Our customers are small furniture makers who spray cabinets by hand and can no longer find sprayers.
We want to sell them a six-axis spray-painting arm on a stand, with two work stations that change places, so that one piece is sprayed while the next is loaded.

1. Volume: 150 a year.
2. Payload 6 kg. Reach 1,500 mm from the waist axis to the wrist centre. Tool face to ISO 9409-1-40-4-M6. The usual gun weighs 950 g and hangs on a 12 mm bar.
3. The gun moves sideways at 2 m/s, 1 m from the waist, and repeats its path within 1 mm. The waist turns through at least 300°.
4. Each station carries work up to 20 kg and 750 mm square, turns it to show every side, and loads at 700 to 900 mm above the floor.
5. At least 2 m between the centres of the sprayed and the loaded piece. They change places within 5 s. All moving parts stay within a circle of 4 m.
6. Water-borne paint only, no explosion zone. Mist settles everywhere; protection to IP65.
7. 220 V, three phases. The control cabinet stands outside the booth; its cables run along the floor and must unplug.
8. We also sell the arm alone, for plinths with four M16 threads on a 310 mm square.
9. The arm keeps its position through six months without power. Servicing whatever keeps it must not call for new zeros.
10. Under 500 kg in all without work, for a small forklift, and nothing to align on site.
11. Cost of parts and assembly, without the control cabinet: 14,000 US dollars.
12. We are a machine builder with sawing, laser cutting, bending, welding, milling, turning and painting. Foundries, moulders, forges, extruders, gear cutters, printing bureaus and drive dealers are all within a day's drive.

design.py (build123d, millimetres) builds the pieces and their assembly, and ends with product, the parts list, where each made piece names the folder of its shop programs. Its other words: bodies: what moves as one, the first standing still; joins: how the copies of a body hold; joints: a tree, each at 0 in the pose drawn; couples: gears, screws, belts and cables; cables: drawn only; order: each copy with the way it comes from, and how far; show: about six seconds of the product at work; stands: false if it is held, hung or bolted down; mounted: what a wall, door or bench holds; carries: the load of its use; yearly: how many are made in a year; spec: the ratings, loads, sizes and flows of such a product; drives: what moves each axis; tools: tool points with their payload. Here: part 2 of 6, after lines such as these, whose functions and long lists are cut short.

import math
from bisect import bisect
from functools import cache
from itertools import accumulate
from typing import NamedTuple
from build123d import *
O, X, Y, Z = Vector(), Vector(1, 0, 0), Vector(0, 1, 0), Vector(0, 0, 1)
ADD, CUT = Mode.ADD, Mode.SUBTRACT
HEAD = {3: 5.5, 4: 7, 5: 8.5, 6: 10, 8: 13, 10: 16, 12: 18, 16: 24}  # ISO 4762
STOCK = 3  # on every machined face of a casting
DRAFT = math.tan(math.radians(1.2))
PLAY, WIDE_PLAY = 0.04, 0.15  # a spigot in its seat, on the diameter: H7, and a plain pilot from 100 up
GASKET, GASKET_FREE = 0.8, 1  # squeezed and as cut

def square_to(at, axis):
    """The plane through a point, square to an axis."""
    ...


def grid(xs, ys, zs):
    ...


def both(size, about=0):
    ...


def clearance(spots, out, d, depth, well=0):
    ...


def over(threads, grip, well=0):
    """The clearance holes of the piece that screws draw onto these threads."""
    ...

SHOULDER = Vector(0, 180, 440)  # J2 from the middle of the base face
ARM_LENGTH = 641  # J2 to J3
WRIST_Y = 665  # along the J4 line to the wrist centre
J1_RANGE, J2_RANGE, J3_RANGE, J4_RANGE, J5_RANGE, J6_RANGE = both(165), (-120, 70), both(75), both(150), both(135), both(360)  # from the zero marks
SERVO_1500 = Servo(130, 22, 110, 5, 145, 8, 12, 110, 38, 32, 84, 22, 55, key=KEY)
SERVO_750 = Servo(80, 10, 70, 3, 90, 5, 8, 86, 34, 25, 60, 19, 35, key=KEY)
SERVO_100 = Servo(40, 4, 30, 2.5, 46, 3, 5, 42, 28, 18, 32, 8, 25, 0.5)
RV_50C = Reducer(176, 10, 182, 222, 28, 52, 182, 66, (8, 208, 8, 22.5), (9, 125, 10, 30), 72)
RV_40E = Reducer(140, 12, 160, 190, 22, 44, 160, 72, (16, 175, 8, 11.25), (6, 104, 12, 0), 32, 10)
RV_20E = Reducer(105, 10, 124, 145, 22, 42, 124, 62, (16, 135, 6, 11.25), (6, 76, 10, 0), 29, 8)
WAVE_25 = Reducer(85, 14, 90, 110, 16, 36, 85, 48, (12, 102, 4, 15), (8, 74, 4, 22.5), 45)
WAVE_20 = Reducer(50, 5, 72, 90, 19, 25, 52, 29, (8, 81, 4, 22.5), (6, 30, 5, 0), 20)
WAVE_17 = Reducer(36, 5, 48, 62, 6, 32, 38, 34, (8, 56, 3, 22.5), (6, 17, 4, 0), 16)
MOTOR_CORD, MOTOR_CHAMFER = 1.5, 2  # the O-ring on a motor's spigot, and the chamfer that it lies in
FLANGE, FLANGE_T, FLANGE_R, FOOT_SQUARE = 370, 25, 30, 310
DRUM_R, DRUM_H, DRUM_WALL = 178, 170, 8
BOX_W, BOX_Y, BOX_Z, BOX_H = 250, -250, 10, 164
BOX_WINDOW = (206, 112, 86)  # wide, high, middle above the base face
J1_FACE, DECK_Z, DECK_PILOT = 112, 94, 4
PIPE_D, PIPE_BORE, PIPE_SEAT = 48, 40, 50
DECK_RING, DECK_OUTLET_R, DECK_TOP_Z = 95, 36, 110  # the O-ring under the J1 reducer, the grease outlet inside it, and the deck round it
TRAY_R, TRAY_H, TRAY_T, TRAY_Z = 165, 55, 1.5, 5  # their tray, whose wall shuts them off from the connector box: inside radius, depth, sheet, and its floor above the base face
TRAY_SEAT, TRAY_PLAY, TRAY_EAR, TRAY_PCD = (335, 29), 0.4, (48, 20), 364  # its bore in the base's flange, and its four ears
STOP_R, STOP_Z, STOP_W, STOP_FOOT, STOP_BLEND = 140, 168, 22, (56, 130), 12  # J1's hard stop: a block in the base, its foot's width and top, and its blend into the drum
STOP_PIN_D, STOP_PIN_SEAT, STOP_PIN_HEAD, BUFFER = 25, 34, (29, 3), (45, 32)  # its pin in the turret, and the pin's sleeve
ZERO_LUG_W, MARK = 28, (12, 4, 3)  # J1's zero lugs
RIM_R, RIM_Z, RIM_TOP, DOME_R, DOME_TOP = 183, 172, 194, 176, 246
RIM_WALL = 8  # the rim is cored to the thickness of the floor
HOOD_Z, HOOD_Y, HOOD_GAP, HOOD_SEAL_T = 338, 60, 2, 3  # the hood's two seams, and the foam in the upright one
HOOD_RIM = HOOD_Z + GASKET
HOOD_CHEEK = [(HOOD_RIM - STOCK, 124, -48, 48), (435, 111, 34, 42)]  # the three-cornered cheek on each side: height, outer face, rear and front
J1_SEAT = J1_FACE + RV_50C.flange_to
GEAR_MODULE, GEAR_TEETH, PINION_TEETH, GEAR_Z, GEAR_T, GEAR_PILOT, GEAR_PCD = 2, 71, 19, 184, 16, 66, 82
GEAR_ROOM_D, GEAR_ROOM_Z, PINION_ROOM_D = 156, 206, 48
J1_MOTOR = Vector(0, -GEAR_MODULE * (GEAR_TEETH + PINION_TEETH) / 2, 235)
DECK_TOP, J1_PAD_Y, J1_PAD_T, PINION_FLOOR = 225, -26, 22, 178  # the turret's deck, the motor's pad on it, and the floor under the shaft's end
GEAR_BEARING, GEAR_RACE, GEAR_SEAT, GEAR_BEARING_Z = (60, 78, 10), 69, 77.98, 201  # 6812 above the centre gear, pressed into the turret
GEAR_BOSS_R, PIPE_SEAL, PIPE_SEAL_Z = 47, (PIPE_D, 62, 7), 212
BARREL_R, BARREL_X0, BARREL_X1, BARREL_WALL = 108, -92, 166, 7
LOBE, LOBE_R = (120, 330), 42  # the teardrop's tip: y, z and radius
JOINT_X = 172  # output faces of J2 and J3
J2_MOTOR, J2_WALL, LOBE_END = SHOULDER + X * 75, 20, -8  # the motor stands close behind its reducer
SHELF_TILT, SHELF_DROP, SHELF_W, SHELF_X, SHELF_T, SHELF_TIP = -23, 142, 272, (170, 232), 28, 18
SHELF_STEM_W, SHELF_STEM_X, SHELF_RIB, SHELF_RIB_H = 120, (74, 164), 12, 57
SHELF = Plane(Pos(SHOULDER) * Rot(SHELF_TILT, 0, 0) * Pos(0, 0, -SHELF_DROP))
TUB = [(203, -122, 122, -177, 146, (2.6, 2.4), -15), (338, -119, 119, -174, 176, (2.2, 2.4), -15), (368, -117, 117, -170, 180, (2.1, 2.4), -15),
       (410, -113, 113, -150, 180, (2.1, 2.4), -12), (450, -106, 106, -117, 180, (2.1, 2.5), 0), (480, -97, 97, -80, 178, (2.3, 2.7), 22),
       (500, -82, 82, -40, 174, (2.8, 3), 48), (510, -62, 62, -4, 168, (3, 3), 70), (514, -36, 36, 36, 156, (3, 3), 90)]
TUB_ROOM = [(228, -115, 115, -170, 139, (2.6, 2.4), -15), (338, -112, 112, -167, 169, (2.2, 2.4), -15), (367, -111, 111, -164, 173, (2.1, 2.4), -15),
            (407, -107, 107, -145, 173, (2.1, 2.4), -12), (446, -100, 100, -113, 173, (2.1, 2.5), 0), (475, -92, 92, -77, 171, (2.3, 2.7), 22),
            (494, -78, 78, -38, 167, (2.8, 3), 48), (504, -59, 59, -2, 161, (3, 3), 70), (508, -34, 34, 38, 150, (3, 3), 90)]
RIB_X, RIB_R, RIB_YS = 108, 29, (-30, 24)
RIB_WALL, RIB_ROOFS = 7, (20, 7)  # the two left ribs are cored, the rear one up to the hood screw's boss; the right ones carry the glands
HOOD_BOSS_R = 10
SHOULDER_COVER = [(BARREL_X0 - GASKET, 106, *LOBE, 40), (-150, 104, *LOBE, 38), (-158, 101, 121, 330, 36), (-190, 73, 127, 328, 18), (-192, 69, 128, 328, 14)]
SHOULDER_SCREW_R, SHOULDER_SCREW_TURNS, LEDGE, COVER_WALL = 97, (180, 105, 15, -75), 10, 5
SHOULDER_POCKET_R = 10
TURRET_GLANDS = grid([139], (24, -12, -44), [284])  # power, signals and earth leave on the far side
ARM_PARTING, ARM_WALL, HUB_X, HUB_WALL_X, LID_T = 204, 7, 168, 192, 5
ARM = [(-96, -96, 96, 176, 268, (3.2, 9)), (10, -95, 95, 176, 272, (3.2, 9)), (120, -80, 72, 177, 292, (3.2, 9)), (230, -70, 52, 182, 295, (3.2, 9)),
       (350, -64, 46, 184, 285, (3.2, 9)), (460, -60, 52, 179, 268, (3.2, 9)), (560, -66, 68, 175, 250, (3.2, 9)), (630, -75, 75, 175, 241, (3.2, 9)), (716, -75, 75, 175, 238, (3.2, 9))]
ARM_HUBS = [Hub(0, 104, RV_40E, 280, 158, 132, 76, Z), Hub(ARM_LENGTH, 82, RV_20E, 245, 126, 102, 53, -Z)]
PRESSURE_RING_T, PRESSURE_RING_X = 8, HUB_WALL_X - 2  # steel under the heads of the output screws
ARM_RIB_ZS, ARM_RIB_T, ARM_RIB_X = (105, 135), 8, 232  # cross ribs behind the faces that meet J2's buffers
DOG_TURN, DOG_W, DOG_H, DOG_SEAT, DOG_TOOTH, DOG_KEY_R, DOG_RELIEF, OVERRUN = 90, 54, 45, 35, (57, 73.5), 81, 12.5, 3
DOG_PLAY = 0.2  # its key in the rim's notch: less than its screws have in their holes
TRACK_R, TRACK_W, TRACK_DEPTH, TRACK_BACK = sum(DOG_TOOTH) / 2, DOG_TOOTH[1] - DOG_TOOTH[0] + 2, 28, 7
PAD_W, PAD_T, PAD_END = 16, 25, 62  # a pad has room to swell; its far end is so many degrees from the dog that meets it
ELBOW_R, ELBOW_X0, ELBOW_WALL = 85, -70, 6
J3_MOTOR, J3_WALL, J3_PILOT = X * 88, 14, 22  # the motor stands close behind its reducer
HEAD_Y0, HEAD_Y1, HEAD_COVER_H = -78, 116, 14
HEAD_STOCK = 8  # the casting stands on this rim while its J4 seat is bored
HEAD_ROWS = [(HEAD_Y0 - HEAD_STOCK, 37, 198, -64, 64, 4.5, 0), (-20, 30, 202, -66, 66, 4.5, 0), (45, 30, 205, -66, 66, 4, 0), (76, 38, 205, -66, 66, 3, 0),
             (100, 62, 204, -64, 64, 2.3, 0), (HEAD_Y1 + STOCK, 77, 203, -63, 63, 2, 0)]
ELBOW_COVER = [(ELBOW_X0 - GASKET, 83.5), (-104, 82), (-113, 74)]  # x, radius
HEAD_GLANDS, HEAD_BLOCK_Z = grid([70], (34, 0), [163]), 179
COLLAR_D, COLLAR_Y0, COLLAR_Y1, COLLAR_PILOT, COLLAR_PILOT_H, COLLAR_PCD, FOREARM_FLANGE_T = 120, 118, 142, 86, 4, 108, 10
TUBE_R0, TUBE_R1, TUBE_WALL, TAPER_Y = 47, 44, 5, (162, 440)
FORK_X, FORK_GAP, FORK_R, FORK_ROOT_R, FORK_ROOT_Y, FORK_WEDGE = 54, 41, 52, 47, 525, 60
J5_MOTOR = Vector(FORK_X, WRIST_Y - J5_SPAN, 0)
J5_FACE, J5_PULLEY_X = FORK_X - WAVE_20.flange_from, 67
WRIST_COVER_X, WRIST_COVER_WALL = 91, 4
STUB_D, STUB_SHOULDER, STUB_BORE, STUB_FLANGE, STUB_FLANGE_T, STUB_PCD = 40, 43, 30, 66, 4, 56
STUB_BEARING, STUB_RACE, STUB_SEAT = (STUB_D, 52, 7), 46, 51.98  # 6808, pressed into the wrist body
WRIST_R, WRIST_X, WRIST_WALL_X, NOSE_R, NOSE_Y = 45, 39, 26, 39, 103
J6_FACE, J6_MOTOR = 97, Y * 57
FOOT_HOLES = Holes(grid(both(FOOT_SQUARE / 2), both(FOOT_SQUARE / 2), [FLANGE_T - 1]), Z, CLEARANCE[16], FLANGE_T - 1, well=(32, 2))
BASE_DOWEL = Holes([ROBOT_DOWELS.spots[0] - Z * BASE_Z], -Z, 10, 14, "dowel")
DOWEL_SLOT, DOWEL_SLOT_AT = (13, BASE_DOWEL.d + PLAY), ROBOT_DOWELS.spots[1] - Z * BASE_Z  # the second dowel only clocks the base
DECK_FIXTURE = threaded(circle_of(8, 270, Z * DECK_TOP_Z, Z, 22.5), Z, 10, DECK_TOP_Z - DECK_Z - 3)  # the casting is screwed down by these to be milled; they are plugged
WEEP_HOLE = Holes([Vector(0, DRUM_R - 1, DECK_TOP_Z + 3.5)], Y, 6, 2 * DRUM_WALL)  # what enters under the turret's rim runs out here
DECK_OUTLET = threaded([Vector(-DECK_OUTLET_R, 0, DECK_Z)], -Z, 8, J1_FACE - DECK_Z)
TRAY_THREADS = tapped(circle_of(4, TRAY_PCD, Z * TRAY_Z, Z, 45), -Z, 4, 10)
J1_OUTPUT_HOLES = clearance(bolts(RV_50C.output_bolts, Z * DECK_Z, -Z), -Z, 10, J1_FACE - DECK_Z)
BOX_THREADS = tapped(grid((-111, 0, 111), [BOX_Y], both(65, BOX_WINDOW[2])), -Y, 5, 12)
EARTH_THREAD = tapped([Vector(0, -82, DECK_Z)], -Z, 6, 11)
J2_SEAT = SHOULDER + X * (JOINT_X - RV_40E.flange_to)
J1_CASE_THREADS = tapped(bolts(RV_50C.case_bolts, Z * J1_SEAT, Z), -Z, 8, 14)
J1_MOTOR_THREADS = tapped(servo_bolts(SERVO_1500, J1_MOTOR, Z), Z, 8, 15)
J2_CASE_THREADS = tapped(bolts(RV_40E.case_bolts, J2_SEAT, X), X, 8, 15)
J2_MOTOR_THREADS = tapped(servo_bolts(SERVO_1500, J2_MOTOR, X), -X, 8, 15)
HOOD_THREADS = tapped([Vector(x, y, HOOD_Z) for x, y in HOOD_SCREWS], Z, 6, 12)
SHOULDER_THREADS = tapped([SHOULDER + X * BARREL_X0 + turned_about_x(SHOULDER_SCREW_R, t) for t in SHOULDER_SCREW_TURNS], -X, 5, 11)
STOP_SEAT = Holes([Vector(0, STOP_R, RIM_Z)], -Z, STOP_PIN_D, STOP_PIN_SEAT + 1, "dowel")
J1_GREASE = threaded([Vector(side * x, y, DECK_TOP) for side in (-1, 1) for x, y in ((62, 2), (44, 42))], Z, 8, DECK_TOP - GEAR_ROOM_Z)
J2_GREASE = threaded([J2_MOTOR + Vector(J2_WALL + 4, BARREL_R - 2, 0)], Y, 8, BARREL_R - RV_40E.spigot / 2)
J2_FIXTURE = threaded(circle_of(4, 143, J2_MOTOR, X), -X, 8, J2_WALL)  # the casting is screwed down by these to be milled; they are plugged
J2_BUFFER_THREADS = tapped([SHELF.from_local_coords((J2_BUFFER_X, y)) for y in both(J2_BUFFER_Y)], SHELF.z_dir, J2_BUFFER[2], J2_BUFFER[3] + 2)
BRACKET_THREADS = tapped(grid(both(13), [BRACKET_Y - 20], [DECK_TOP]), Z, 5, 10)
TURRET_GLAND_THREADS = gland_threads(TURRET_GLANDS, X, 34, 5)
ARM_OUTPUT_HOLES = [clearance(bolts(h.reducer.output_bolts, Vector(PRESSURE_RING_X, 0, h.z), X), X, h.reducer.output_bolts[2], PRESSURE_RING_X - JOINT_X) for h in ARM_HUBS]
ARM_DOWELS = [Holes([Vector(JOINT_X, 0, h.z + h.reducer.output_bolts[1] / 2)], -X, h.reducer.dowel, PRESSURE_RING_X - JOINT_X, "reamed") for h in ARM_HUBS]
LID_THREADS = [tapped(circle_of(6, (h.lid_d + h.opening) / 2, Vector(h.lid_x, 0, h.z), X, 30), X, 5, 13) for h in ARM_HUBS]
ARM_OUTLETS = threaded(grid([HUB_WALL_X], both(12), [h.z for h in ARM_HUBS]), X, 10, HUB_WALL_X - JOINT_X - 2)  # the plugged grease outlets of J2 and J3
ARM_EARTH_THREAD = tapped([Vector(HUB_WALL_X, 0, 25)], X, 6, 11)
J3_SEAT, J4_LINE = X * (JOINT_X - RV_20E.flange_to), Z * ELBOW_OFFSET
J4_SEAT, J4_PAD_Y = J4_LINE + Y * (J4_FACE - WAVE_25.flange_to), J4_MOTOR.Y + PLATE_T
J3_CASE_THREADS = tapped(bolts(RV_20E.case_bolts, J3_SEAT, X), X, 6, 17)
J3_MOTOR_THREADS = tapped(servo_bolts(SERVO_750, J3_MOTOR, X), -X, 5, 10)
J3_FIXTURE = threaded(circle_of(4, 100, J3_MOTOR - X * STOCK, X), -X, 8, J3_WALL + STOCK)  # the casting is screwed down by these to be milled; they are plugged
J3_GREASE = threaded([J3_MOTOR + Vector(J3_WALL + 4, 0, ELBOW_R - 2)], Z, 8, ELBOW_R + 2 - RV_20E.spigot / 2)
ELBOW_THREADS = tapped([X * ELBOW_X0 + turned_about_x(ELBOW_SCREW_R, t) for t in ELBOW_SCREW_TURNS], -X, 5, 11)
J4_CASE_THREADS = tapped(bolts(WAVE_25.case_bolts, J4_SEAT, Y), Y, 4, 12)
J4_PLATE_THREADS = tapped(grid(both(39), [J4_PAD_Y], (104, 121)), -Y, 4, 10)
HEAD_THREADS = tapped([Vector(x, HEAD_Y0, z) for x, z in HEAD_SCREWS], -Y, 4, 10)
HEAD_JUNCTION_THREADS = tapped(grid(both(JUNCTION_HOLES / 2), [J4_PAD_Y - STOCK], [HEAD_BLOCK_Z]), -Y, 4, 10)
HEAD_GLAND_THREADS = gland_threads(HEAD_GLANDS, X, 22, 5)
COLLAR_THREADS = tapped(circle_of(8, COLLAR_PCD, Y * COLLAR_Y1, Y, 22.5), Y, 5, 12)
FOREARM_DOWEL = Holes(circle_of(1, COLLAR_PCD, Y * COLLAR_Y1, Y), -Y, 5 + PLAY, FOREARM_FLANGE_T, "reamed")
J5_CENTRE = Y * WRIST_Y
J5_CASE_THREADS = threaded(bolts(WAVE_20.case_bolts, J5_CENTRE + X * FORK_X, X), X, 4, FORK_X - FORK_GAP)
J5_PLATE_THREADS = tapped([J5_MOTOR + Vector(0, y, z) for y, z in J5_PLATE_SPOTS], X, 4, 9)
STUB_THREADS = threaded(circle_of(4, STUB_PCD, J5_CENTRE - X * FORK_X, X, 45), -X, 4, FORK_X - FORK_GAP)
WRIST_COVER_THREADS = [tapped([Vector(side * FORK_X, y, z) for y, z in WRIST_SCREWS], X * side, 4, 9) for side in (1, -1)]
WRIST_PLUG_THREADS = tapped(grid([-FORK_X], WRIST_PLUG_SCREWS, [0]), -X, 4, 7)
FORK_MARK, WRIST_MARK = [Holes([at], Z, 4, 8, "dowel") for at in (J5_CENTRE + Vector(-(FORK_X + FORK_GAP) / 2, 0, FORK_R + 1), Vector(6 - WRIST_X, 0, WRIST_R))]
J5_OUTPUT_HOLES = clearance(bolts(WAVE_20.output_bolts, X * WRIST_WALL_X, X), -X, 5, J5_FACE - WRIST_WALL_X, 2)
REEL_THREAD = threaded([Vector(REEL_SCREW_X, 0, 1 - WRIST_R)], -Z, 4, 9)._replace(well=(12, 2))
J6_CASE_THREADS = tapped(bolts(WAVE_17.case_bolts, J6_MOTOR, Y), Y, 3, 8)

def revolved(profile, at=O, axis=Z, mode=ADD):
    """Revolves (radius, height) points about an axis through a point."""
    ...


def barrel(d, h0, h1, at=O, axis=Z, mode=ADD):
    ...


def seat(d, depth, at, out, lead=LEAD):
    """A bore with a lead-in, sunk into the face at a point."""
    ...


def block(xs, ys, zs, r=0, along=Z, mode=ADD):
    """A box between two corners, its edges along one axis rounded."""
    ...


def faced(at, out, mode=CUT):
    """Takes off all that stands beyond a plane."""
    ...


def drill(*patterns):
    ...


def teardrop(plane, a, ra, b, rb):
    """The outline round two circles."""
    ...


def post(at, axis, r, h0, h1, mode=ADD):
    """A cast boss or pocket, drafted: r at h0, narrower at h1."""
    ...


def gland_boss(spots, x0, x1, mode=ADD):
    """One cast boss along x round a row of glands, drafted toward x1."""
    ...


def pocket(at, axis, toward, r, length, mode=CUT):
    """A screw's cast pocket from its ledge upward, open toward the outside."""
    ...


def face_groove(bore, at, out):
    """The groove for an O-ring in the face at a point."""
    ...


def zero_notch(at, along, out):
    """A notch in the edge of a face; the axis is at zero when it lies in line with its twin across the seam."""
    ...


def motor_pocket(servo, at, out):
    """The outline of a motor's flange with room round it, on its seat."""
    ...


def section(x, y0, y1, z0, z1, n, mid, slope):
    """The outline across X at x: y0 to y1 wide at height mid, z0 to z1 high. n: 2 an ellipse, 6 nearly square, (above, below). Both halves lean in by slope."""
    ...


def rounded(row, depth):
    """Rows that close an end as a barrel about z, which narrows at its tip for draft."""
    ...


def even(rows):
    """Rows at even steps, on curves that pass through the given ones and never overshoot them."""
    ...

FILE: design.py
def inset(rows, wall):
    """The rows of the room inside a wall."""
    near = [(rows[max(k - 1, 0)], rows[min(k + 1, len(rows) - 1)]) for k in range(len(rows))]
    return [(r[0], *(r[i] + wall * math.hypot(1, (b[i] - a[i]) / (b[0] - a[0])) * (1 if i % 2 else -1) for i in range(1, 5)), *r[5:]) for r, (a, b) in zip(rows, near)]


def lofted(rows, at, draft=1.5):
    """A smooth solid through rows (x, y0, y1, z0, z1, n, mid), whose X, Y and Z lie as in the plane at."""
    rows = even(rows)
    near = [(rows[max(k - 1, 0)], rows[min(k + 1, len(rows) - 1)]) for k in range(len(rows))]
    steep = [min(math.hypot(1, max(abs(b[1] - a[1]), abs(b[2] - a[2])) / (b[0] - a[0])), 4) for a, b in near]
    return Solid.make_loft([at * section(*r, math.tan(math.radians(draft)) * s) for r, s in zip(rows, steep)])


# ================================================================ castings: outer body less cored room, then the machined faces
UPRIGHT = Plane(O, x_dir=Z, z_dir=Y)  # rows run up z; across is x, high is y
ARMWISE = Plane(O, x_dir=Z, z_dir=X)  # rows run up z; across is -y, high is x
HEADWISE = Plane(O, x_dir=Y, z_dir=X)  # rows run along y; across is z, high is x


def drafted_barrel(r, x0, x1):
    """A barrel along x that is widest at the parting, x = 0."""
    revolved([(0, x0), (r + x0 * DRAFT, x0), (r, 0), (r - x1 * DRAFT, x1), (0, x1)], O, X)


def drafted_prism(corners, reach, r):
    """A prism along x, reach to each side of the parting, through (y, z) corners."""
    with BuildPart(mode=Mode.PRIVATE) as prism:
        with BuildSketch(Plane.YZ) as outline:
            Polygon(*corners, align=None)
            if r:
                fillet(outline.vertices(), r)
        extrude(amount=reach, both=True, taper=1.2)
    return prism.part


def gasket_of(cover, out, t=GASKET_FREE):
    """A gasket cut to a cover's rim; it lies on z = 0."""
    rim = cover.faces().filter_by(GeomType.PLANE).sort_by(Axis(O, out))[0]
    with BuildPart() as gasket:
        extrude(square_to(out * rim.center().dot(out), out).to_local_coords(rim), amount=t, dir=Z)
    return gasket.part


# ---------------------------------------------------------------- base
@cache
def base_outside():
    with BuildPart() as body:
        with BuildSketch(Plane.XY.offset(BOX_Z), mode=Mode.PRIVATE) as plan:
            RectangleRounded(FLANGE, FLANGE, FLANGE_R)
        extrude(plan.sketch, amount=-BOX_Z - STOCK, taper=2)
        extrude(plan.sketch, amount=FLANGE_T - BOX_Z, taper=2)
        fillet(body.edges().group_by(Axis.Z)[-1], 3)
        top = DRUM_H + STOCK
        revolved([(0, BOX_Z), (DRUM_R + 3, BOX_Z), (DRUM_R + 2, FLANGE_T + 1), (DRUM_R, FLANGE_T + 5), (DRUM_R - (top - FLANGE_T) * DRAFT, top), (0, top)])
        with BuildPart(mode=Mode.PRIVATE) as box:
            with BuildSketch(Plane.XY.offset(BOX_Z)):
                with Locations((0, BOX_Y / 2 - STOCK)):
                    Rectangle(BOX_W + 4, -BOX_Y + 2 * STOCK - 1)
            extrude(amount=BOX_H - BOX_Z, taper=1.2)
            fillet(box.edges().group_by(Axis.Z)[-1].filter_by(Axis.Y), 5)
        add(box.part)
        with BuildSketch(Plane.XY.offset(BOX_H - 1)):  # J1's zero mark
            with Locations((0, -RIM_R - 16)):
                RectangleRounded(ZERO_LUG_W, 22, 4)
        extrude(amount=24, taper=3)
    return body.part


@cache
def base_room():
    inner, boss, (w, h, z) = DRUM_R - DRUM_WALL, RV_50C.output / 2 + 9, BOX_WINDOW
    with BuildPart() as room:
        block(both(BOX_W / 2 - 8), (BOX_Y + 12, -100), (FLANGE_T + 1, BOX_H - 8), 16, Y)
        barrel(2 * DRUM_R - 4, DECK_Z - 4, DRUM_H + 10, mode=CUT)
        for spot in BOX_THREADS.spots:
            barrel(16, 11, 20, spot, Y, CUT)
        block(both(w / 2), (BOX_Y - 2 * STOCK - 2, BOX_Y + 22), both(h / 2, z), 12, Y)
        revolved([(0, -STOCK - 1), (inner - 9, -STOCK - 1), (inner - 9, FLANGE_T - 4), (inner, FLANGE_T + 6), (inner - 2, DECK_Z - 2), (inner - 8, DECK_Z + 4), (boss + 6, DECK_Z + 4),
                  (boss, DECK_Z - STOCK), (PIPE_SEAT / 2 - STOCK, DECK_Z - STOCK), (PIPE_SEAT / 2 - STOCK, J1_FACE + STOCK), (boss - 16, J1_FACE + STOCK), (boss - 12, J1_FACE + DECK_PILOT + STOCK),
                  (boss, J1_FACE + DECK_PILOT + STOCK), (boss + 6, DECK_TOP_Z), (inner - 8, DECK_TOP_Z), (inner - 2, J1_FACE + 4), (inner - 4, DRUM_H + STOCK + 1), (0, DRUM_H + STOCK + 1)])
        for width, top in (STOP_FOOT, (STOP_W, STOP_Z)):
            block(both(width / 2), (-DRUM_R, 22 - STOP_R), (J1_FACE - 6, top), 5, Z, CUT)
        flanks = room.edges().filter_by(lambda e: math.isclose(abs(e.center().X), STOP_W / 2, abs_tol=0.01) and STOP_FOOT[1] + 1 < e.center().Z < STOP_Z - 1)
        fillet(flanks.sort_by(Axis.Y)[:2], STOP_BLEND)
    return room.part


def dowel_slot():
    with BuildSketch(mode=Mode.PRIVATE) as outline:
        with Locations(DOWEL_SLOT_AT):
            SlotOverall(*DOWEL_SLOT)
    return outline.sketch


TRAY_EAR_R = (TRAY_PCD + TRAY_EAR[1] - TRAY_EAR[0]) / 2


def tray_ears(play=0):
    with BuildSketch(mode=Mode.PRIVATE) as outline:
        with PolarLocations(TRAY_EAR_R, 4, 45):
            SlotOverall(*[size + play for size in TRAY_EAR])
    return outline.sketch


DATUM_Y = FLANGE / 2 - 1  # the flange's front edge is milled as a datum


def make_base():
    pilot = J1_FACE + DECK_PILOT
    with BuildPart() as base:
        add(base_outside())
        add(base_room(), mode=CUT)
        faced(O, -Z)
        faced(Y * BOX_Y, -Y)
        faced(Y * DATUM_Y, Y)
        barrel(2 * DRUM_R + 4, DRUM_H, DRUM_H + 10, mode=CUT)
        barrel(RV_50C.output + 40, pilot, pilot + 10, mode=CUT)
        seat(RV_50C.output + WIDE_PLAY, DECK_PILOT, Z * pilot, Z)
        barrel(RV_50C.output + 40, DECK_Z - 10, DECK_Z, mode=CUT)
        seat(PIPE_SEAT, J1_FACE - DECK_Z + 1, Z * DECK_Z, -Z)
        face_groove(DECK_RING, Z * J1_FACE, Z)
        extrude(dowel_slot(), amount=BASE_DOWEL.depth, mode=CUT)
        seat(*TRAY_SEAT, O, -Z)
        extrude(tray_ears(TRAY_PLAY), amount=TRAY_Z, mode=CUT)
        drill(FOOT_HOLES, BASE_DOWEL, DECK_FIXTURE, WEEP_HOLE, DECK_OUTLET, TRAY_THREADS, J1_OUTPUT_HOLES, BOX_THREADS, EARTH_THREAD)
    return base.part


# ---------------------------------------------------------------- turret
def shoulder_outline(x, r, y, z, tip, wall=0):
    return teardrop(Plane.YZ.offset(x), (SHOULDER.Y, SHOULDER.Z), r - wall, (y, z), tip - wall)


@cache
def tub(inside=False):
    return lofted(TUB_ROOM if inside else TUB, UPRIGHT, draft=0)


def stop_shelf():
    """A cross bar for the two buffers, on a channel that closes to a box with the barrel."""
    (x0, x1), (root, ribs_end), stem = SHELF_X, SHELF_STEM_X, SHELF_STEM_W / 2
    with BuildPart() as shelf:
        with BuildSketch(Plane.YZ.offset(x0)) as bar:
            half = [(SHELF_W / 2, 0), (SHELF_W / 2, -SHELF_TIP), (stem, -SHELF_T)]
            Polygon(*half, *[(-y, z) for y, z in half[::-1]], align=None)
            fillet(bar.vertices(), 3)
        extrude(amount=x1 - x0, dir=X)
        with BuildSketch(Plane.XZ):
            Polygon((root, 0), (root, -SHELF_RIB), (x0, -SHELF_T), (x0 + 1, -SHELF_T + 1), (x0 + 1, 0), align=None)
        extrude(amount=stem, both=True)
        for side in (-1, 1):
            block((root, ribs_end), (side * stem, side * (stem - SHELF_RIB)), (0, SHELF_RIB_H))
    return SHELF.location * shelf.part


@cache
def turret_outside():
    boss = RV_50C.flange / 2 + 4
    with BuildPart() as body:
        with BuildSketch(Plane.XZ):
            with BuildLine():
                Polyline((DOME_R + 2, RIM_TOP + 16), (DOME_R + 3, RIM_TOP + 2), (RIM_R, RIM_TOP - 2), (RIM_R, RIM_Z - STOCK), (boss + 2, RIM_Z - STOCK),
                         (boss, J1_SEAT - STOCK), (0, J1_SEAT - STOCK), (0, DOME_TOP + 6), (DOME_R - 36, DOME_TOP))
                RadiusArc((DOME_R - 36, DOME_TOP), (DOME_R + 2, RIM_TOP + 16), 42)
            make_face()
        revolve(axis=Axis.Z)
        add(tub())
        loft([shoulder_outline(x, BARREL_R, *LOBE, LOBE_R, -x * DRAFT) for x in (BARREL_X0 - STOCK, 0)], ruled=True)
        post(SHOULDER, X, BARREL_R, 0, BARREL_X1 + STOCK)
        for spot in grid(both(RIB_X), RIB_YS, [0]):
            barrel(2 * RIB_R, DOME_TOP - 8, HOOD_Z + 10, spot)
        gland_boss(TURRET_GLANDS, -28, 2)
        add(stop_shelf())
        add(drafted_prism([(-RIM_R - 12, RIM_TOP + 2), (-RIM_R + 12, RIM_TOP + 2), (-RIM_R + 12, RIM_TOP + 20), (-RIM_R - 12, RIM_TOP + 20)], ZERO_LUG_W / 2, 3))  # J1's zero mark
    return body.part


@cache
def hood_print():
    """The core that shapes the hood's two seams."""
    return drafted_prism([(-200, HOOD_Z + 2), (HOOD_Y - 2, HOOD_Z + 2), (HOOD_Y - 2, 530), (-200, 530)], 150, 0)


@cache
def turret_room():
    """The dome, the tub and the J2 motor's bay."""
    inner, rim = BARREL_R - BARREL_WALL, RIM_R - RIM_WALL
    with BuildPart() as room:
        revolved([(0, DECK_TOP), (82, DECK_TOP), (87, DECK_TOP - 7), (88, J1_SEAT + 30), (93, J1_SEAT + 25), (113, J1_SEAT + 25), (120, RIM_Z + RIM_WALL), (rim - 3, RIM_Z + RIM_WALL),
                  (rim, RIM_Z + RIM_WALL + 3), (rim, RIM_TOP - 6), (171, RIM_TOP - 2), (171, RIM_TOP + 15), (165, 224), (153, 234), (138, DOME_TOP - 7), (0, DOME_TOP - 1)])
        add(tub(inside=True))
        for y, roof in zip(RIB_YS, RIB_ROOFS):
            barrel(2 * (RIB_R - RIB_WALL), DECK_TOP, HOOD_Z - roof, Vector(-RIB_X, y, 0))
        barrel(2 * inner + 10, LOBE_END, BARREL_X1, SHOULDER, X, CUT)
        extrude(shoulder_outline(BARREL_X0 + 7, BARREL_R, *LOBE, LOBE_R, -7), amount=-40, mode=CUT)  # the cover's face runs on inside the tub
        loft([shoulder_outline(x, inner - 2, *LOBE, LOBE_R - BARREL_WALL - 2) for x in (BARREL_X0 - STOCK - 1, LOBE_END)], ruled=True)
        post(SHOULDER, X, inner - 2, LOBE_END, J2_MOTOR.X - STOCK)
        block(both(SERVO_1500.side / 2 + 3), (-DOME_R - 10, J1_PAD_Y), (J1_MOTOR.Z - J1_PAD_T, J1_MOTOR.Z + STOCK), 8, Z, CUT)
        barrel(PINION_ROOM_D + 18, RIM_Z - J1_MOTOR.Z, 0, J1_MOTOR, mode=CUT)
        barrel(2 * STOP_PIN_D, 0, STOP_SEAT.depth + 10, STOP_SEAT.spots[0], mode=CUT)
        for spot in HOOD_THREADS.spots:
            revolved([(0, -26), (5, -26), (HOOD_BOSS_R, -20), (HOOD_BOSS_R, 10), (0, 10)], spot, Z, CUT)
        for spot in SHOULDER_THREADS.spots:
            revolved([(0, -STOCK - 2), (9, -STOCK - 2), (9, 18), (4, 24), (0, 24)], spot, X, CUT)
        add(hood_print())
    return room.part


@cache
def turret_chambers():
    """The grease chambers of J1 and J2."""
    floor, r, flange, end = J2_MOTOR.X + J2_WALL + STOCK, RV_40E.spigot / 2 - 2, J2_SEAT.X + STOCK, BARREL_X1 + STOCK + 1
    with BuildPart() as first:
        revolved([(0, J1_SEAT - 12), (88, J1_SEAT - 12), (88, GEAR_Z - 5), (GEAR_ROOM_D / 2, GEAR_Z - 3), (GEAR_ROOM_D / 2, GEAR_ROOM_Z - 2), (GEAR_ROOM_D / 2 - 2, GEAR_ROOM_Z),
                  (GEAR_BOSS_R + 2, GEAR_ROOM_Z), (GEAR_BOSS_R, GEAR_BEARING_Z - STOCK), (0, GEAR_BEARING_Z - STOCK)])
    with BuildPart() as second:
        revolved([(0, floor), (r, floor), (r, flange), (RV_40E.flange / 2 - 2, flange), (RV_40E.flange / 2 - 2, end), (0, end)], SHOULDER, X)
    return first.part, second.part


TURRET_STEP_D, J2_PILOT, J2_MOTOR_FACE = RV_50C.flange + 16, J2_SEAT.X - J2_MOTOR.X - J2_WALL, 170
TURRET_MARK = SHOULDER + X * BARREL_X1 + ARM_HUBS[0].mark * (ARM_HUBS[0].r + 1)

def make_turret():
    with BuildPart() as turret:
        add(turret_outside())
        for room in (turret_room(), *turret_chambers()):
            add(room, mode=CUT)
        # underside: J1 reducer, centre gear's bearing and pipe seal
        revolved([(0, 100), (200, 100), (200, RIM_Z), (TURRET_STEP_D / 2 - 6, RIM_Z), (TURRET_STEP_D / 2 - 6, J1_SEAT), (0, J1_SEAT)], mode=CUT)
        seat(RV_50C.spigot + PLAY, GEAR_Z - 2 - J1_SEAT, Z * J1_SEAT, -Z)
        barrel(2 * GEAR_BOSS_R + 4, GEAR_BEARING_Z - STOCK - 1, GEAR_BEARING_Z, mode=CUT)
        seat(GEAR_SEAT, GEAR_BEARING[2], Z * GEAR_BEARING_Z, -Z)
        barrel(GEAR_RACE + 3, GEAR_BEARING_Z, PIPE_SEAL_Z, mode=CUT)
        seat(PIPE_SEAL[1], PIPE_SEAL[2], Z * PIPE_SEAL_Z, -Z)
        barrel(PIPE_D + 2, GEAR_ROOM_Z, DECK_TOP + 5, mode=CUT)
        # top: hood seams and J1 motor
        block(both(150), (-200, HOOD_Y), (HOOD_Z, 560), mode=CUT)
        extrude(motor_pocket(SERVO_1500, J1_MOTOR, Z), amount=8, mode=CUT)
        seat(SERVO_1500.spigot + PLAY, SERVO_1500.spigot_h + 1, J1_MOTOR, Z, MOTOR_CHAMFER)
        barrel(PINION_ROOM_D, PINION_FLOOR - J1_MOTOR.Z, 0, J1_MOTOR, mode=CUT)
        # barrel: J2 reducer, motor, cover and gland
        barrel(2 * BARREL_R + 10, BARREL_X1, BARREL_X1 + 10, SHOULDER, X, CUT)
        seat(RV_40E.flange + 2, BARREL_X1 - J2_SEAT.X, SHOULDER + X * BARREL_X1, X)
        seat(RV_40E.spigot + PLAY, J2_PILOT, J2_SEAT, X)
        extrude(shoulder_outline(BARREL_X0, BARREL_R, *LOBE, LOBE_R, -1), amount=-26, mode=CUT)
        barrel(J2_MOTOR_FACE, 0, 8, J2_MOTOR, -X, CUT)
        seat(SERVO_1500.spigot + PLAY, J2_WALL + 1, J2_MOTOR, -X, MOTOR_CHAMFER)
        zero_notch(TURRET_MARK, ARM_HUBS[0].mark, X)
        drill(J1_CASE_THREADS, J1_MOTOR_THREADS, J2_CASE_THREADS, J2_MOTOR_THREADS, HOOD_THREADS, SHOULDER_THREADS, STOP_SEAT, J1_GREASE, J2_GREASE, BRACKET_THREADS)
        drill(J2_FIXTURE, J2_BUFFER_THREADS, *TURRET_GLAND_THREADS)
    return turret.part


# ---------------------------------------------------------------- hood and shoulder cover
def ledges(threads, gasket, ledge=LEDGE):
    """A cover's screw holes, spot-faced at the foot of their pockets."""
    return over(threads, gasket + ledge, 1.5)._replace(depth=ledge)


HOOD_HOLES, SHOULDER_HOLES, ELBOW_HOLES = ledges(HOOD_THREADS, GASKET), ledges(SHOULDER_THREADS, GASKET), ledges(ELBOW_THREADS, GASKET)
HEAD_HOLES, WRIST_COVER_HOLES = ledges(HEAD_THREADS, GASKET, 7), ledges(WRIST_COVER_THREADS[0], GASKET, 8)


def screw_bosses(holes, r, reach):
    """Leaves metal round each pocket of a cover, in the room being built."""
    for spot in holes.spots:
        post(spot, holes.out, r + (reach + holes.depth) * DRAFT, reach, -holes.depth - 2 * STOCK, CUT)


def screw_pockets(holes, r, reach, toward):
    for spot in holes.spots:
        pocket(spot + holes.out, holes.out, toward(spot), r, reach)


def behind_seams(low, front):
    with BuildSketch(Plane.YZ) as side:
        Polygon((-200, low), (front, low), (front - 190 * DRAFT, HOOD_Z + 187), (-200, HOOD_Z + 187), align=None)
    extrude(side.sketch, amount=150, both=True, mode=Mode.INTERSECT)


@cache
def hood_outside():
    with BuildPart() as body:
        add(tub())
        behind_seams(HOOD_RIM - STOCK, HOOD_Y - HOOD_GAP + 4.5)
        for side in (-1, 1):
            for z, x, rear, front in HOOD_CHEEK:
                with BuildSketch(Plane.XY.offset(z)):
                    with Locations((side * (x - 12), (rear + front) / 2)):
                        RectangleRounded(24, front - rear, 3)
            loft(ruled=True)
        screw_pockets(HOOD_HOLES, 6.5, 150, lambda p: Vector(p.X, p.Y + 30, 0).normalized())
    return body.part


@cache
def hood_room():
    with BuildPart() as room:
        add(tub(inside=True))
        behind_seams(HOOD_RIM - STOCK - 1, HOOD_Y - HOOD_GAP + 5.5)
        screw_bosses(HOOD_HOLES, 11.5, 150)
    return room.part


@cache
def make_hood():
    with BuildPart() as hood:
        add(hood_outside())
        add(hood_room(), mode=CUT)
        faced(Z * HOOD_RIM, -Z)
        faced(Y * (HOOD_Y - HOOD_GAP), Y)
        drill(HOOD_HOLES)
    return hood.part


def make_hood_gasket():
    return gasket_of(make_hood(), Z)


def make_hood_seal():
    return gasket_of(make_hood(), -Y, HOOD_SEAL_T)


@cache
def shoulder_cover_outside():
    (x, *first), *rows = SHOULDER_COVER
    with BuildPart() as body:
        loft([shoulder_outline(*row) for row in [(x + STOCK, *first), *rows]], ruled=True)
        screw_pockets(SHOULDER_HOLES, SHOULDER_POCKET_R, 85, lambda p: Vector(0, p.Y - SHOULDER.Y, p.Z - SHOULDER.Z).normalized())
    return body.part


@cache
def shoulder_cover_room():
    (x, *first), side, knee, edge, face = SHOULDER_COVER
    with BuildPart() as room:
        loft([shoulder_outline(x + STOCK + 1, *first, COVER_WALL), shoulder_outline(side[0] + 1, *side[1:], COVER_WALL), shoulder_outline(knee[0] + 2, *knee[1:], COVER_WALL),
              shoulder_outline(face[0] + COVER_WALL, *edge[1:], COVER_WALL - 1)], ruled=True)
        screw_bosses(SHOULDER_HOLES, SHOULDER_POCKET_R + 4.5, 85)
    return room.part


@cache
def make_shoulder_cover():
    with BuildPart() as cover:
        add(shoulder_cover_outside())
        add(shoulder_cover_room(), mode=CUT)
        faced(X * (BARREL_X0 - GASKET), X)
        drill(SHOULDER_HOLES)
    return cover.part


def make_shoulder_gasket():
    return gasket_of(make_shoulder_cover(), -X)


# ---------------------------------------------------------------- lower arm
def arm_rows(wall):
    rows = inset([(z, -front, -rear, *rest, ARM_PARTING) for z, rear, front, *rest in ARM], wall)
    first, last = (rows[0][0] + wall, *rows[0][1:]), (rows[-1][0] - wall, *rows[-1][1:])
    return rounded(first, -first[0]) + rows[1:-1] + rounded(last, ARM_LENGTH - last[0])[::-1]


@cache
def arm_outside():
    with BuildPart() as body:
        add(lofted(arm_rows(0), ARMWISE))
        for hub in ARM_HUBS:
            lid, relief, pad = hub.lid_d / 2, hub.o_ring / 2 - 4, hub.reducer.output / 2 - 6
            revolved([(0, JOINT_X + 2), (relief - 2, JOINT_X + 2), (relief, JOINT_X - STOCK), (pad, JOINT_X - STOCK), (pad + 3, HUB_X - STOCK), (hub.r - 1, HUB_X - STOCK), (hub.r, ARM_PARTING + 0.5),
                      (hub.r - 1.5, ARM_PARTING + 12), (hub.r - 6, ARM_PARTING + 24), (lid + 4, hub.lid_x - 6), (lid + 1, hub.lid_x + STOCK), (0, hub.lid_x + STOCK)], Z * hub.z, X)
    return body.part


@cache
def arm_room():
    with BuildPart() as room:
        add(lofted(arm_rows(ARM_WALL), ARMWISE))
        for hub in ARM_HUBS:
            revolved([(0, HUB_X), (hub.r + 4, HUB_X), (hub.r - 4, HUB_WALL_X), (0, HUB_WALL_X)], Z * hub.z, X, CUT)
            revolved([(0, hub.lid_x - 17), (hub.lid_d / 2 + 2, hub.lid_x - 17), (hub.lid_d / 2 + 14, hub.lid_x + 10), (0, hub.lid_x + 10)], Z * hub.z, X, CUT)
            barrel(hub.opening, hub.lid_x - 30, hub.lid_x + STOCK + 1, Z * hub.z, X)
        for z in ARM_RIB_ZS:
            block((HUB_X, ARM_RIB_X), both(ARM_HUBS[0].r), both(ARM_RIB_T / 2, z), 3, Y, CUT)
        hub, back = ARM_HUBS[1], HUB_X + TRACK_DEPTH + TRACK_BACK
        revolved([(hub.opening / 2, HUB_X), (hub.r - 2, HUB_X), (hub.r - 2, back), (hub.opening / 2, back)], Z * hub.z, X, CUT)
    return room.part


STOP_TURNS = (DOG_TURN + J3_RANGE[0] - OVERRUN, DOG_TURN + J3_RANGE[1] + OVERRUN)  # where the dog stands when it meets a pad


def dog_track(plane, start, end):
    with BuildSketch(plane, mode=Mode.PRIVATE) as outline:
        with BuildLine(mode=Mode.PRIVATE) as middle:
            CenterArc((0, 0), TRACK_R, start, end - start)
        SlotArc(middle.edges()[0], TRACK_W)
    return outline.sketch


def hub_track():
    return dog_track(square_to(Vector(HUB_X, 0, ARM_LENGTH), X), STOP_TURNS[0] - PAD_END, STOP_TURNS[1] + PAD_END)


def hub_mark(hub):
    return Vector(HUB_X, 0, hub.z) + hub.mark * (hub.r + 1)


def pressure_ring_radii(hub):
    _, pcd, d, _ = hub.reducer.output_bolts
    return both(HEAD[d] / 2 + 3, pcd / 2)


def make_lower_arm():
    with BuildPart() as arm:
        add(arm_outside())
        add(arm_room(), mode=CUT)
        faced(X * HUB_X, -X)
        for hub in ARM_HUBS:
            inner, outer = pressure_ring_radii(hub)
            seat(hub.reducer.output + WIDE_PLAY, JOINT_X - HUB_X, Vector(HUB_X, 0, hub.z), -X)
            face_groove(hub.o_ring, Vector(JOINT_X, 0, hub.z), -X)
            zero_notch(hub_mark(hub), hub.mark, -X)
            barrel(hub.lid_d + 10, hub.lid_x, hub.lid_x + 20, Z * hub.z, X, CUT)
            revolved([(inner - 0.5, 0), (outer + 0.5, 0), (outer + 0.5, 3), (inner - 0.5, 3)], Vector(PRESSURE_RING_X, 0, hub.z), X, CUT)
        extrude(hub_track(), amount=TRACK_DEPTH, dir=X, mode=CUT)
        drill(*ARM_OUTPUT_HOLES, *ARM_DOWELS, *LID_THREADS, ARM_OUTLETS, ARM_EARTH_THREAD)
    return arm.part


DOG_KEY_H, DOG_FOOT_R = BARREL_X1 - JOINT_X + RV_20E.flange_from, RV_20E.nose / 2 + 0.5
DOG_HOLES = clearance([(X * RV_20E.case_bolts[1] / 2).rotate(Axis.Z, turn) + Z * DOG_SEAT for turn in both(180 / RV_20E.case_bolts[0])], Z, RV_20E.case_bolts[2], DOG_SEAT)
DOG_NOTCH = (34, HEAD[RV_20E.case_bolts[2]] + 2)  # long and wide, across the dog, for each screw's head


def dog_outline(inner, outer, z=0, width=DOG_W):
    """A piece of a ring between the dog's two parallel flanks."""
    with BuildSketch(Plane.XY.offset(z), mode=Mode.PRIVATE) as outline:
        Circle(outer)
        Circle(inner, mode=CUT)
        Rectangle(outer + 1, width, align=(Align.MIN, Align.CENTER), mode=Mode.INTERSECT)
    return outline.sketch


def make_j3_stop_dog():
    with BuildPart() as dog:
        extrude(dog_outline(DOG_TOOTH[0], DOG_KEY_R), amount=DOG_KEY_H, dir=Z)
        extrude(dog_outline(*DOG_TOOTH), amount=DOG_H, dir=Z)
        barrel(2 * DOG_FOOT_R, 0, DOG_RELIEF, mode=CUT)
        for spot in DOG_HOLES.spots:
            with BuildSketch(Plane(spot, x_dir=X, z_dir=Z)):
                SlotOverall(*DOG_NOTCH)
            extrude(amount=DOG_H, mode=CUT)
        drill(DOG_HOLES)
    return dog.part


def pad_outline(z=0):
    """From the dog's flank to the round end of the track."""
    with BuildSketch(Plane.XY.offset(z), mode=Mode.PRIVATE) as outline:
        Circle(TRACK_R + PAD_W / 2)
        Circle(TRACK_R - PAD_W / 2, mode=CUT)
        add(dog_track(Plane.XY, 0, PAD_END), mode=Mode.INTERSECT)
        with Locations((0, DOG_W / 2)):
            Rectangle(2 * DOG_KEY_R, DOG_KEY_R, align=(Align.CENTER, Align.MIN), mode=Mode.INTERSECT)
    return outline.sketch


def make_j3_stop_pad():
    with BuildPart() as pad:
        extrude(pad_outline(), amount=PAD_T, dir=Z)
    return pad.part


# ---------------------------------------------------------------- elbow
J4_PAD, J4_PAD_R = ((-47, 47), (82, 142)), 20  # x and z of the milled seat under the J4 motor plate
ELBOW_MARK, HEAD_MARK = X * BARREL_X1 + ARM_HUBS[1].mark * (ARM_HUBS[1].r + 1), J4_LINE + Vector(0, HEAD_Y1, COLLAR_D / 2 + 4)


@cache
def elbow_outside():
    with BuildPart() as body:
        add(lofted(HEAD_ROWS, HEADWISE))
        drafted_barrel(ELBOW_R, ELBOW_X0 - STOCK, BARREL_X1 + STOCK)
        gland_boss(HEAD_GLANDS, -20, 2)
    return body.part


@cache
def elbow_room():
    rows, r, x = inset(HEAD_ROWS, ELBOW_WALL), RV_20E.spigot / 2 - STOCK, J3_SEAT.X
    wall, motor, pad, bay = J3_MOTOR.X + J3_WALL, SERVO_750.spigot / 2 - STOCK, J4_PAD_Y - STOCK, ELBOW_R - ELBOW_WALL - 1
    with BuildPart() as room:
        add(lofted([(rows[0][0] - 1, *rows[0][1:]), *rows[1:]], HEADWISE))
        faced(J4_SEAT - Y * 16, Y)
        revolved([(0, ELBOW_X0 - STOCK - 1), (bay, ELBOW_X0 - STOCK - 1), (bay, 0), (bay - 2, J3_MOTOR.X - STOCK), (0, J3_MOTOR.X - STOCK)], O, X)
        for side in (-1, 1):
            block(sorted((side * 31, side * 70)), (pad, 80), (97, 128), 4, Y, CUT)
        block(both(18), (pad, 80), (HEAD_BLOCK_Z - 8, 210), 4, Y, CUT)
        gland_boss(HEAD_GLANDS, -1, -14, CUT)
        for spot in HEAD_THREADS.spots:
            block(sorted((spot.X - math.copysign(7, spot.X), spot.X * 1.5)), (HEAD_Y0 - HEAD_STOCK - 2, HEAD_Y0 + 16), both(7, spot.Z), 5, Y, CUT)
        for spot in ELBOW_THREADS.spots:
            revolved([(0, -STOCK - 2), (8, -STOCK - 2), (8, 17), (4, 22), (0, 22)], spot, X, CUT)
        revolved([(0, -20), (WAVE_25.spigot / 2 - STOCK, -20), (WAVE_25.spigot / 2 - STOCK, STOCK), (WAVE_25.flange / 2 - 2, STOCK), (WAVE_25.flange / 2 - 2, 28), (0, 28)], J4_SEAT, Y)
        revolved([(0, J3_MOTOR.X - STOCK - 1), (motor, J3_MOTOR.X - STOCK - 1), (motor, wall), (r, wall), (r, x + STOCK),
                  (RV_20E.flange / 2 - 2, x + STOCK), (RV_20E.flange / 2 - 2, BARREL_X1 + STOCK + 1), (0, BARREL_X1 + STOCK + 1)], O, X)
    return room.part


def make_elbow():
    with BuildPart() as elbow:
        add(elbow_outside())
        add(elbow_room(), mode=CUT)
        # barrel: J3 reducer, motor and cover
        faced(X * BARREL_X1, X)
        seat(RV_20E.flange + 2, BARREL_X1 - J3_SEAT.X, X * BARREL_X1, X)
        seat(RV_20E.spigot + PLAY, J3_PILOT, J3_SEAT, X)
        block((BARREL_X1 - DOG_KEY_H, BARREL_X1), both((DOG_W + DOG_PLAY) / 2), (0, ELBOW_R), mode=CUT)  # takes the stop dog's key
        faced(X * ELBOW_X0, -X)
        extrude(motor_pocket(SERVO_750, J3_MOTOR, -X), amount=8, mode=CUT)
        seat(SERVO_750.spigot + PLAY, J3_WALL + 1, J3_MOTOR, -X, MOTOR_CHAMFER)
        zero_notch(ELBOW_MARK, ARM_HUBS[1].mark, X)
        # head: J4 reducer, motor plate and cover
        faced(Y * HEAD_Y1, Y)
        seat(WAVE_25.flange + 2, HEAD_Y1 - J4_SEAT.Y, J4_LINE + Y * HEAD_Y1, Y)
        seat(WAVE_25.spigot + PLAY, 17, J4_SEAT, Y)
        zero_notch(HEAD_MARK, Z, Y)
        block((-100, 100), (HEAD_Y0 - 20, HEAD_Y0), (HEAD_ROWS[0][1] - 1, 220), mode=CUT)
        block(J4_PAD[0], (J4_PAD_Y - 6, J4_PAD_Y), J4_PAD[1], J4_PAD_R, Y, CUT)
        drill(J3_CASE_THREADS, J3_MOTOR_THREADS, J3_FIXTURE, J3_GREASE, ELBOW_THREADS, J4_CASE_THREADS, J4_PLATE_THREADS, HEAD_THREADS, HEAD_JUNCTION_THREADS, *HEAD_GLAND_THREADS)
    return elbow.part


@cache
def elbow_cover_outside():
    (x0, r0), (x1, r1), (x2, r2) = ELBOW_COVER
    with BuildPart() as body:
        revolved([(0, x0 + STOCK), (r0, x0 + STOCK), (r1, x1), (r2, x2), (0, x2)], O, X)
        fillet(body.edges().filter_by(GeomType.CIRCLE).sort_by(Axis.X)[:2], 6)
        screw_pockets(ELBOW_HOLES, 6, 40, lambda p: Vector(0, p.Y, p.Z).normalized())
    return body.part


@cache
def elbow_cover_room():
    (x0, r0), (x1, r1), (x2, r2) = ELBOW_COVER
    with BuildPart() as room:
        revolved([(0, x0 + STOCK + 1), (r0 - COVER_WALL, x0 + STOCK + 1), (r1 - COVER_WALL, x1 + 2), (r2 - 2, x2 + COVER_WALL), (0, x2 + COVER_WALL)], O, X)
        screw_bosses(ELBOW_HOLES, 10, 35)
    return room.part


@cache
def make_elbow_cover():
    with BuildPart() as cover:
        add(elbow_cover_outside())
        add(elbow_cover_room(), mode=CUT)
        faced(X * (ELBOW_X0 - GASKET), X)
        drill(ELBOW_HOLES)
    return cover.part


def make_elbow_gasket():
    return gasket_of(make_elbow_cover(), -X)


def head_outline(height, wall):
    _, z0, z1, x0, x1, n, mid = HEAD_ROWS[0]
    return Face(HEADWISE * section(HEAD_Y0 - GASKET - height, z0 + wall, z1 - wall, x0 + wall, x1 - wall, (n, n), mid, 0.026))


@cache
def head_cover_outside():
    with BuildPart() as body:
        loft([head_outline(*row) for row in ((-STOCK, 0), (HEAD_COVER_H - 6, 0.6), (HEAD_COVER_H - 2, 2.5), (HEAD_COVER_H, 7))], ruled=True)
        screw_pockets(HEAD_HOLES, 5, 12, lambda p: Vector(p.X, 0, (p.Z - 117) * 0.6).normalized())
    return body.part


@cache
def head_cover_room():
    with BuildPart() as room:
        loft([head_outline(-STOCK - 1, 6), head_outline(HEAD_COVER_H - 4, 8)], ruled=True)
        screw_bosses(HEAD_HOLES, 8.5, 10)
    return room.part


@cache
def make_head_cover():
    with BuildPart() as cover:
        add(head_cover_outside())
        add(head_cover_room(), mode=CUT)
        faced(Y * (HEAD_Y0 - GASKET), Y)
        drill(HEAD_HOLES)
    return cover.part


def make_head_gasket():
    return gasket_of(make_head_cover(), -Y)


# ---------------------------------------------------------------- forearm and wrist
FOREARM_HOLES = over(COLLAR_THREADS, FOREARM_FLANGE_T)
NECK_D, NECK_W = 2 * TUBE_R0 + 3, 6  # the flat under the flange screws' heads


def fork_outline(x, wall=0, short=0):
    return teardrop(Plane.YZ.offset(x), (WRIST_Y, 0), FORK_R - wall, (FORK_ROOT_Y + short, 0), FORK_ROOT_R - wall)


@cache
def forearm_outside():
    back, front, x = COLLAR_Y1 - STOCK, COLLAR_Y1 + FOREARM_FLANGE_T, FORK_X + STOCK
    with BuildPart() as body:
        revolved([(0, back), (COLLAR_D / 2, back), (COLLAR_D / 2, front + 0.5), (NECK_D / 2, front + 5.5), (TUBE_R0, TAPER_Y[0]), (TUBE_R1, TAPER_Y[1]), (TUBE_R1, 470), (TUBE_R1 + 1, 495),
                  (TUBE_R1 + 1.5, FORK_ROOT_Y), (0, FORK_ROOT_Y)], O, Y)
        loft([fork_outline(-x), fork_outline(0, -x * DRAFT), fork_outline(x)], ruled=True)
    return body.part


@cache
def fork_gap():
    """Room for the wrist: the fork's root is a wedge, so that the nose folds back 135 degrees."""
    tip = WRIST_Y - FORK_WEDGE
    return drafted_prism([(tip, 0), (tip - 64, -64), (tip - 40, -76), (WRIST_Y + 76, -76), (WRIST_Y + 76, 76), (tip - 40, 76), (tip - 64, 64)], FORK_GAP, 0)


@cache
def forearm_room():
    y, x = J5_MOTOR.Y, FORK_X + STOCK + 1
    with BuildPart() as room:
        revolved([(0, COLLAR_Y1 - STOCK - 1), (COLLAR_PILOT / 2 - STOCK, COLLAR_Y1 - STOCK - 1), (COLLAR_PILOT / 2 - STOCK, 154), (TUBE_R0 - TUBE_WALL, 166), (TUBE_R1 - TUBE_WALL, TAPER_Y[1]),
                  (TUBE_R1 - TUBE_WALL, 484), (30, y - 28), (0, y - 28)], O, Y)
        with BuildSketch(Plane.YZ) as bay:
            Polygon((y - 33, -34), (y + 29, -34), (y + 61, 0), (y + 29, 34), (y - 33, 34), align=None)
            fillet(bay.vertices(), 7)
        extrude(amount=x, both=True)
        block((-x, -15), (y - 46, y - 22), both(14), 6, X)  # the wrist leads' way
        barrel(WAVE_20.nose - 2 * STOCK, 0, x, J5_CENTRE, X)
        barrel(STUB_SHOULDER - 2 * STOCK, -x, 0, J5_CENTRE, X)
        add(fork_gap())
    return room.part


def make_forearm():
    front = COLLAR_Y1 + FOREARM_FLANGE_T
    with BuildPart() as forearm:
        add(forearm_outside())
        add(forearm_room(), mode=CUT)
        faced(Y * COLLAR_Y1, -Y)
        seat(COLLAR_PILOT + PLAY, COLLAR_PILOT_H + 1, Y * COLLAR_Y1, -Y)
        revolved([(NECK_D / 2, front), (COLLAR_D, front), (COLLAR_D, front + NECK_W), (NECK_D / 2, front + NECK_W)], O, Y, CUT)
        for side, d in ((1, WAVE_20.nose), (-1, STUB_SHOULDER)):
            block(sorted((side * FORK_X, side * 70)), (400, 800), both(70), mode=CUT)
            seat(d + PLAY, FORK_X - FORK_GAP + 1, J5_CENTRE + X * side * FORK_X, X * side)
        drill(FOREARM_HOLES, FOREARM_DOWEL, J5_CASE_THREADS, J5_PLATE_THREADS, STUB_THREADS, WRIST_PLUG_THREADS, FORK_MARK, *WRIST_COVER_THREADS)
    return forearm.part


@cache
def wrist_cover_outside():
    x0, x1 = FORK_X + GASKET, WRIST_COVER_X
    with BuildPart() as body:
        loft([fork_outline(x0 - STOCK), fork_outline(x0 + 10, 0.5, 1), fork_outline(x1 - 10, 2, 5), fork_outline(x1 - 3, 6, 9), fork_outline(x1, 13, 12)], ruled=True)
        screw_pockets(WRIST_COVER_HOLES, 4.8, 36, lambda p: Z * math.copysign(1, p.Z))
    return body.part

@cache
def wrist_cover_room():
    x0, x1, wall = FORK_X + GASKET, WRIST_COVER_X, WRIST_COVER_WALL
    with BuildPart() as room:
        loft([fork_outline(x0 - STOCK - 1, wall), fork_outline(x0 + 10, wall + 0.5, 1), fork_outline(x1 - 11, wall + 2, 5), fork_outline(x1 - wall, wall + 7, 9)], ruled=True)
        screw_bosses(WRIST_COVER_HOLES, 8.5, 30)
    return room.part


@cache
def make_wrist_cover():
    with BuildPart() as cover:
        add(wrist_cover_outside())
        add(wrist_cover_room(), mode=CUT)
        faced(X * (FORK_X + GASKET), -X)
        drill(WRIST_COVER_HOLES)
    return cover.part


def make_wrist_gasket():
    return gasket_of(make_wrist_cover(), X)


@cache
def wrist_outside():
    with BuildPart() as body:
        drafted_barrel(WRIST_R, -WRIST_X - STOCK, WRIST_X + STOCK)
        revolved([(0, 0), (NOSE_R - 0.5, 0), (NOSE_R - 0.5, NOSE_Y - 12), (NOSE_R - 3, NOSE_Y + STOCK), (0, NOSE_Y + STOCK)], O, Y)
    return body.part


@cache
def wrist_room():
    half = SERVO_100.side / 2 + 2
    with BuildPart() as room:
        barrel(2 * WRIST_R - 13, -WRIST_X + 11, WRIST_WALL_X - 1, O, X)
        fillet(room.edges().filter_by(GeomType.CIRCLE), 3)
        barrel(STUB_BEARING[1] - 6, -WRIST_X - STOCK - 1, 0, O, X)
        block(both(half), (0, J6_MOTOR.Y + 4), both(half), 5, Y)
        block((-half - 6, 0), (0, J6_MOTOR.Y + 4), both(6), 3, Y)  # lets the motor's lead and its outlet pass
        barrel(WAVE_17.flange - 4, J6_MOTOR.Y + 2, NOSE_Y + STOCK + 1, O, Y)
    return room.part


NOSE_MARK = Vector(0, NOSE_Y, NOSE_R)


def make_wrist_body():
    with BuildPart() as wrist:
        add(wrist_outside())
        add(wrist_room(), mode=CUT)
        for side in (-1, 1):
            faced(X * side * WRIST_X, X * side)
        faced(Y * NOSE_Y, Y)
        seat(WAVE_20.output + PLAY, WRIST_X - J5_FACE, X * WRIST_X, X)
        seat(STUB_SEAT, STUB_BEARING[2], -X * WRIST_X, -X)
        seat(WAVE_17.flange + PLAY, NOSE_Y - J6_MOTOR.Y, Y * NOSE_Y, Y)
        zero_notch(NOSE_MARK, Z, Y)
        drill(J5_OUTPUT_HOLES, J6_CASE_THREADS, WRIST_MARK, REEL_THREAD)
    return wrist.part
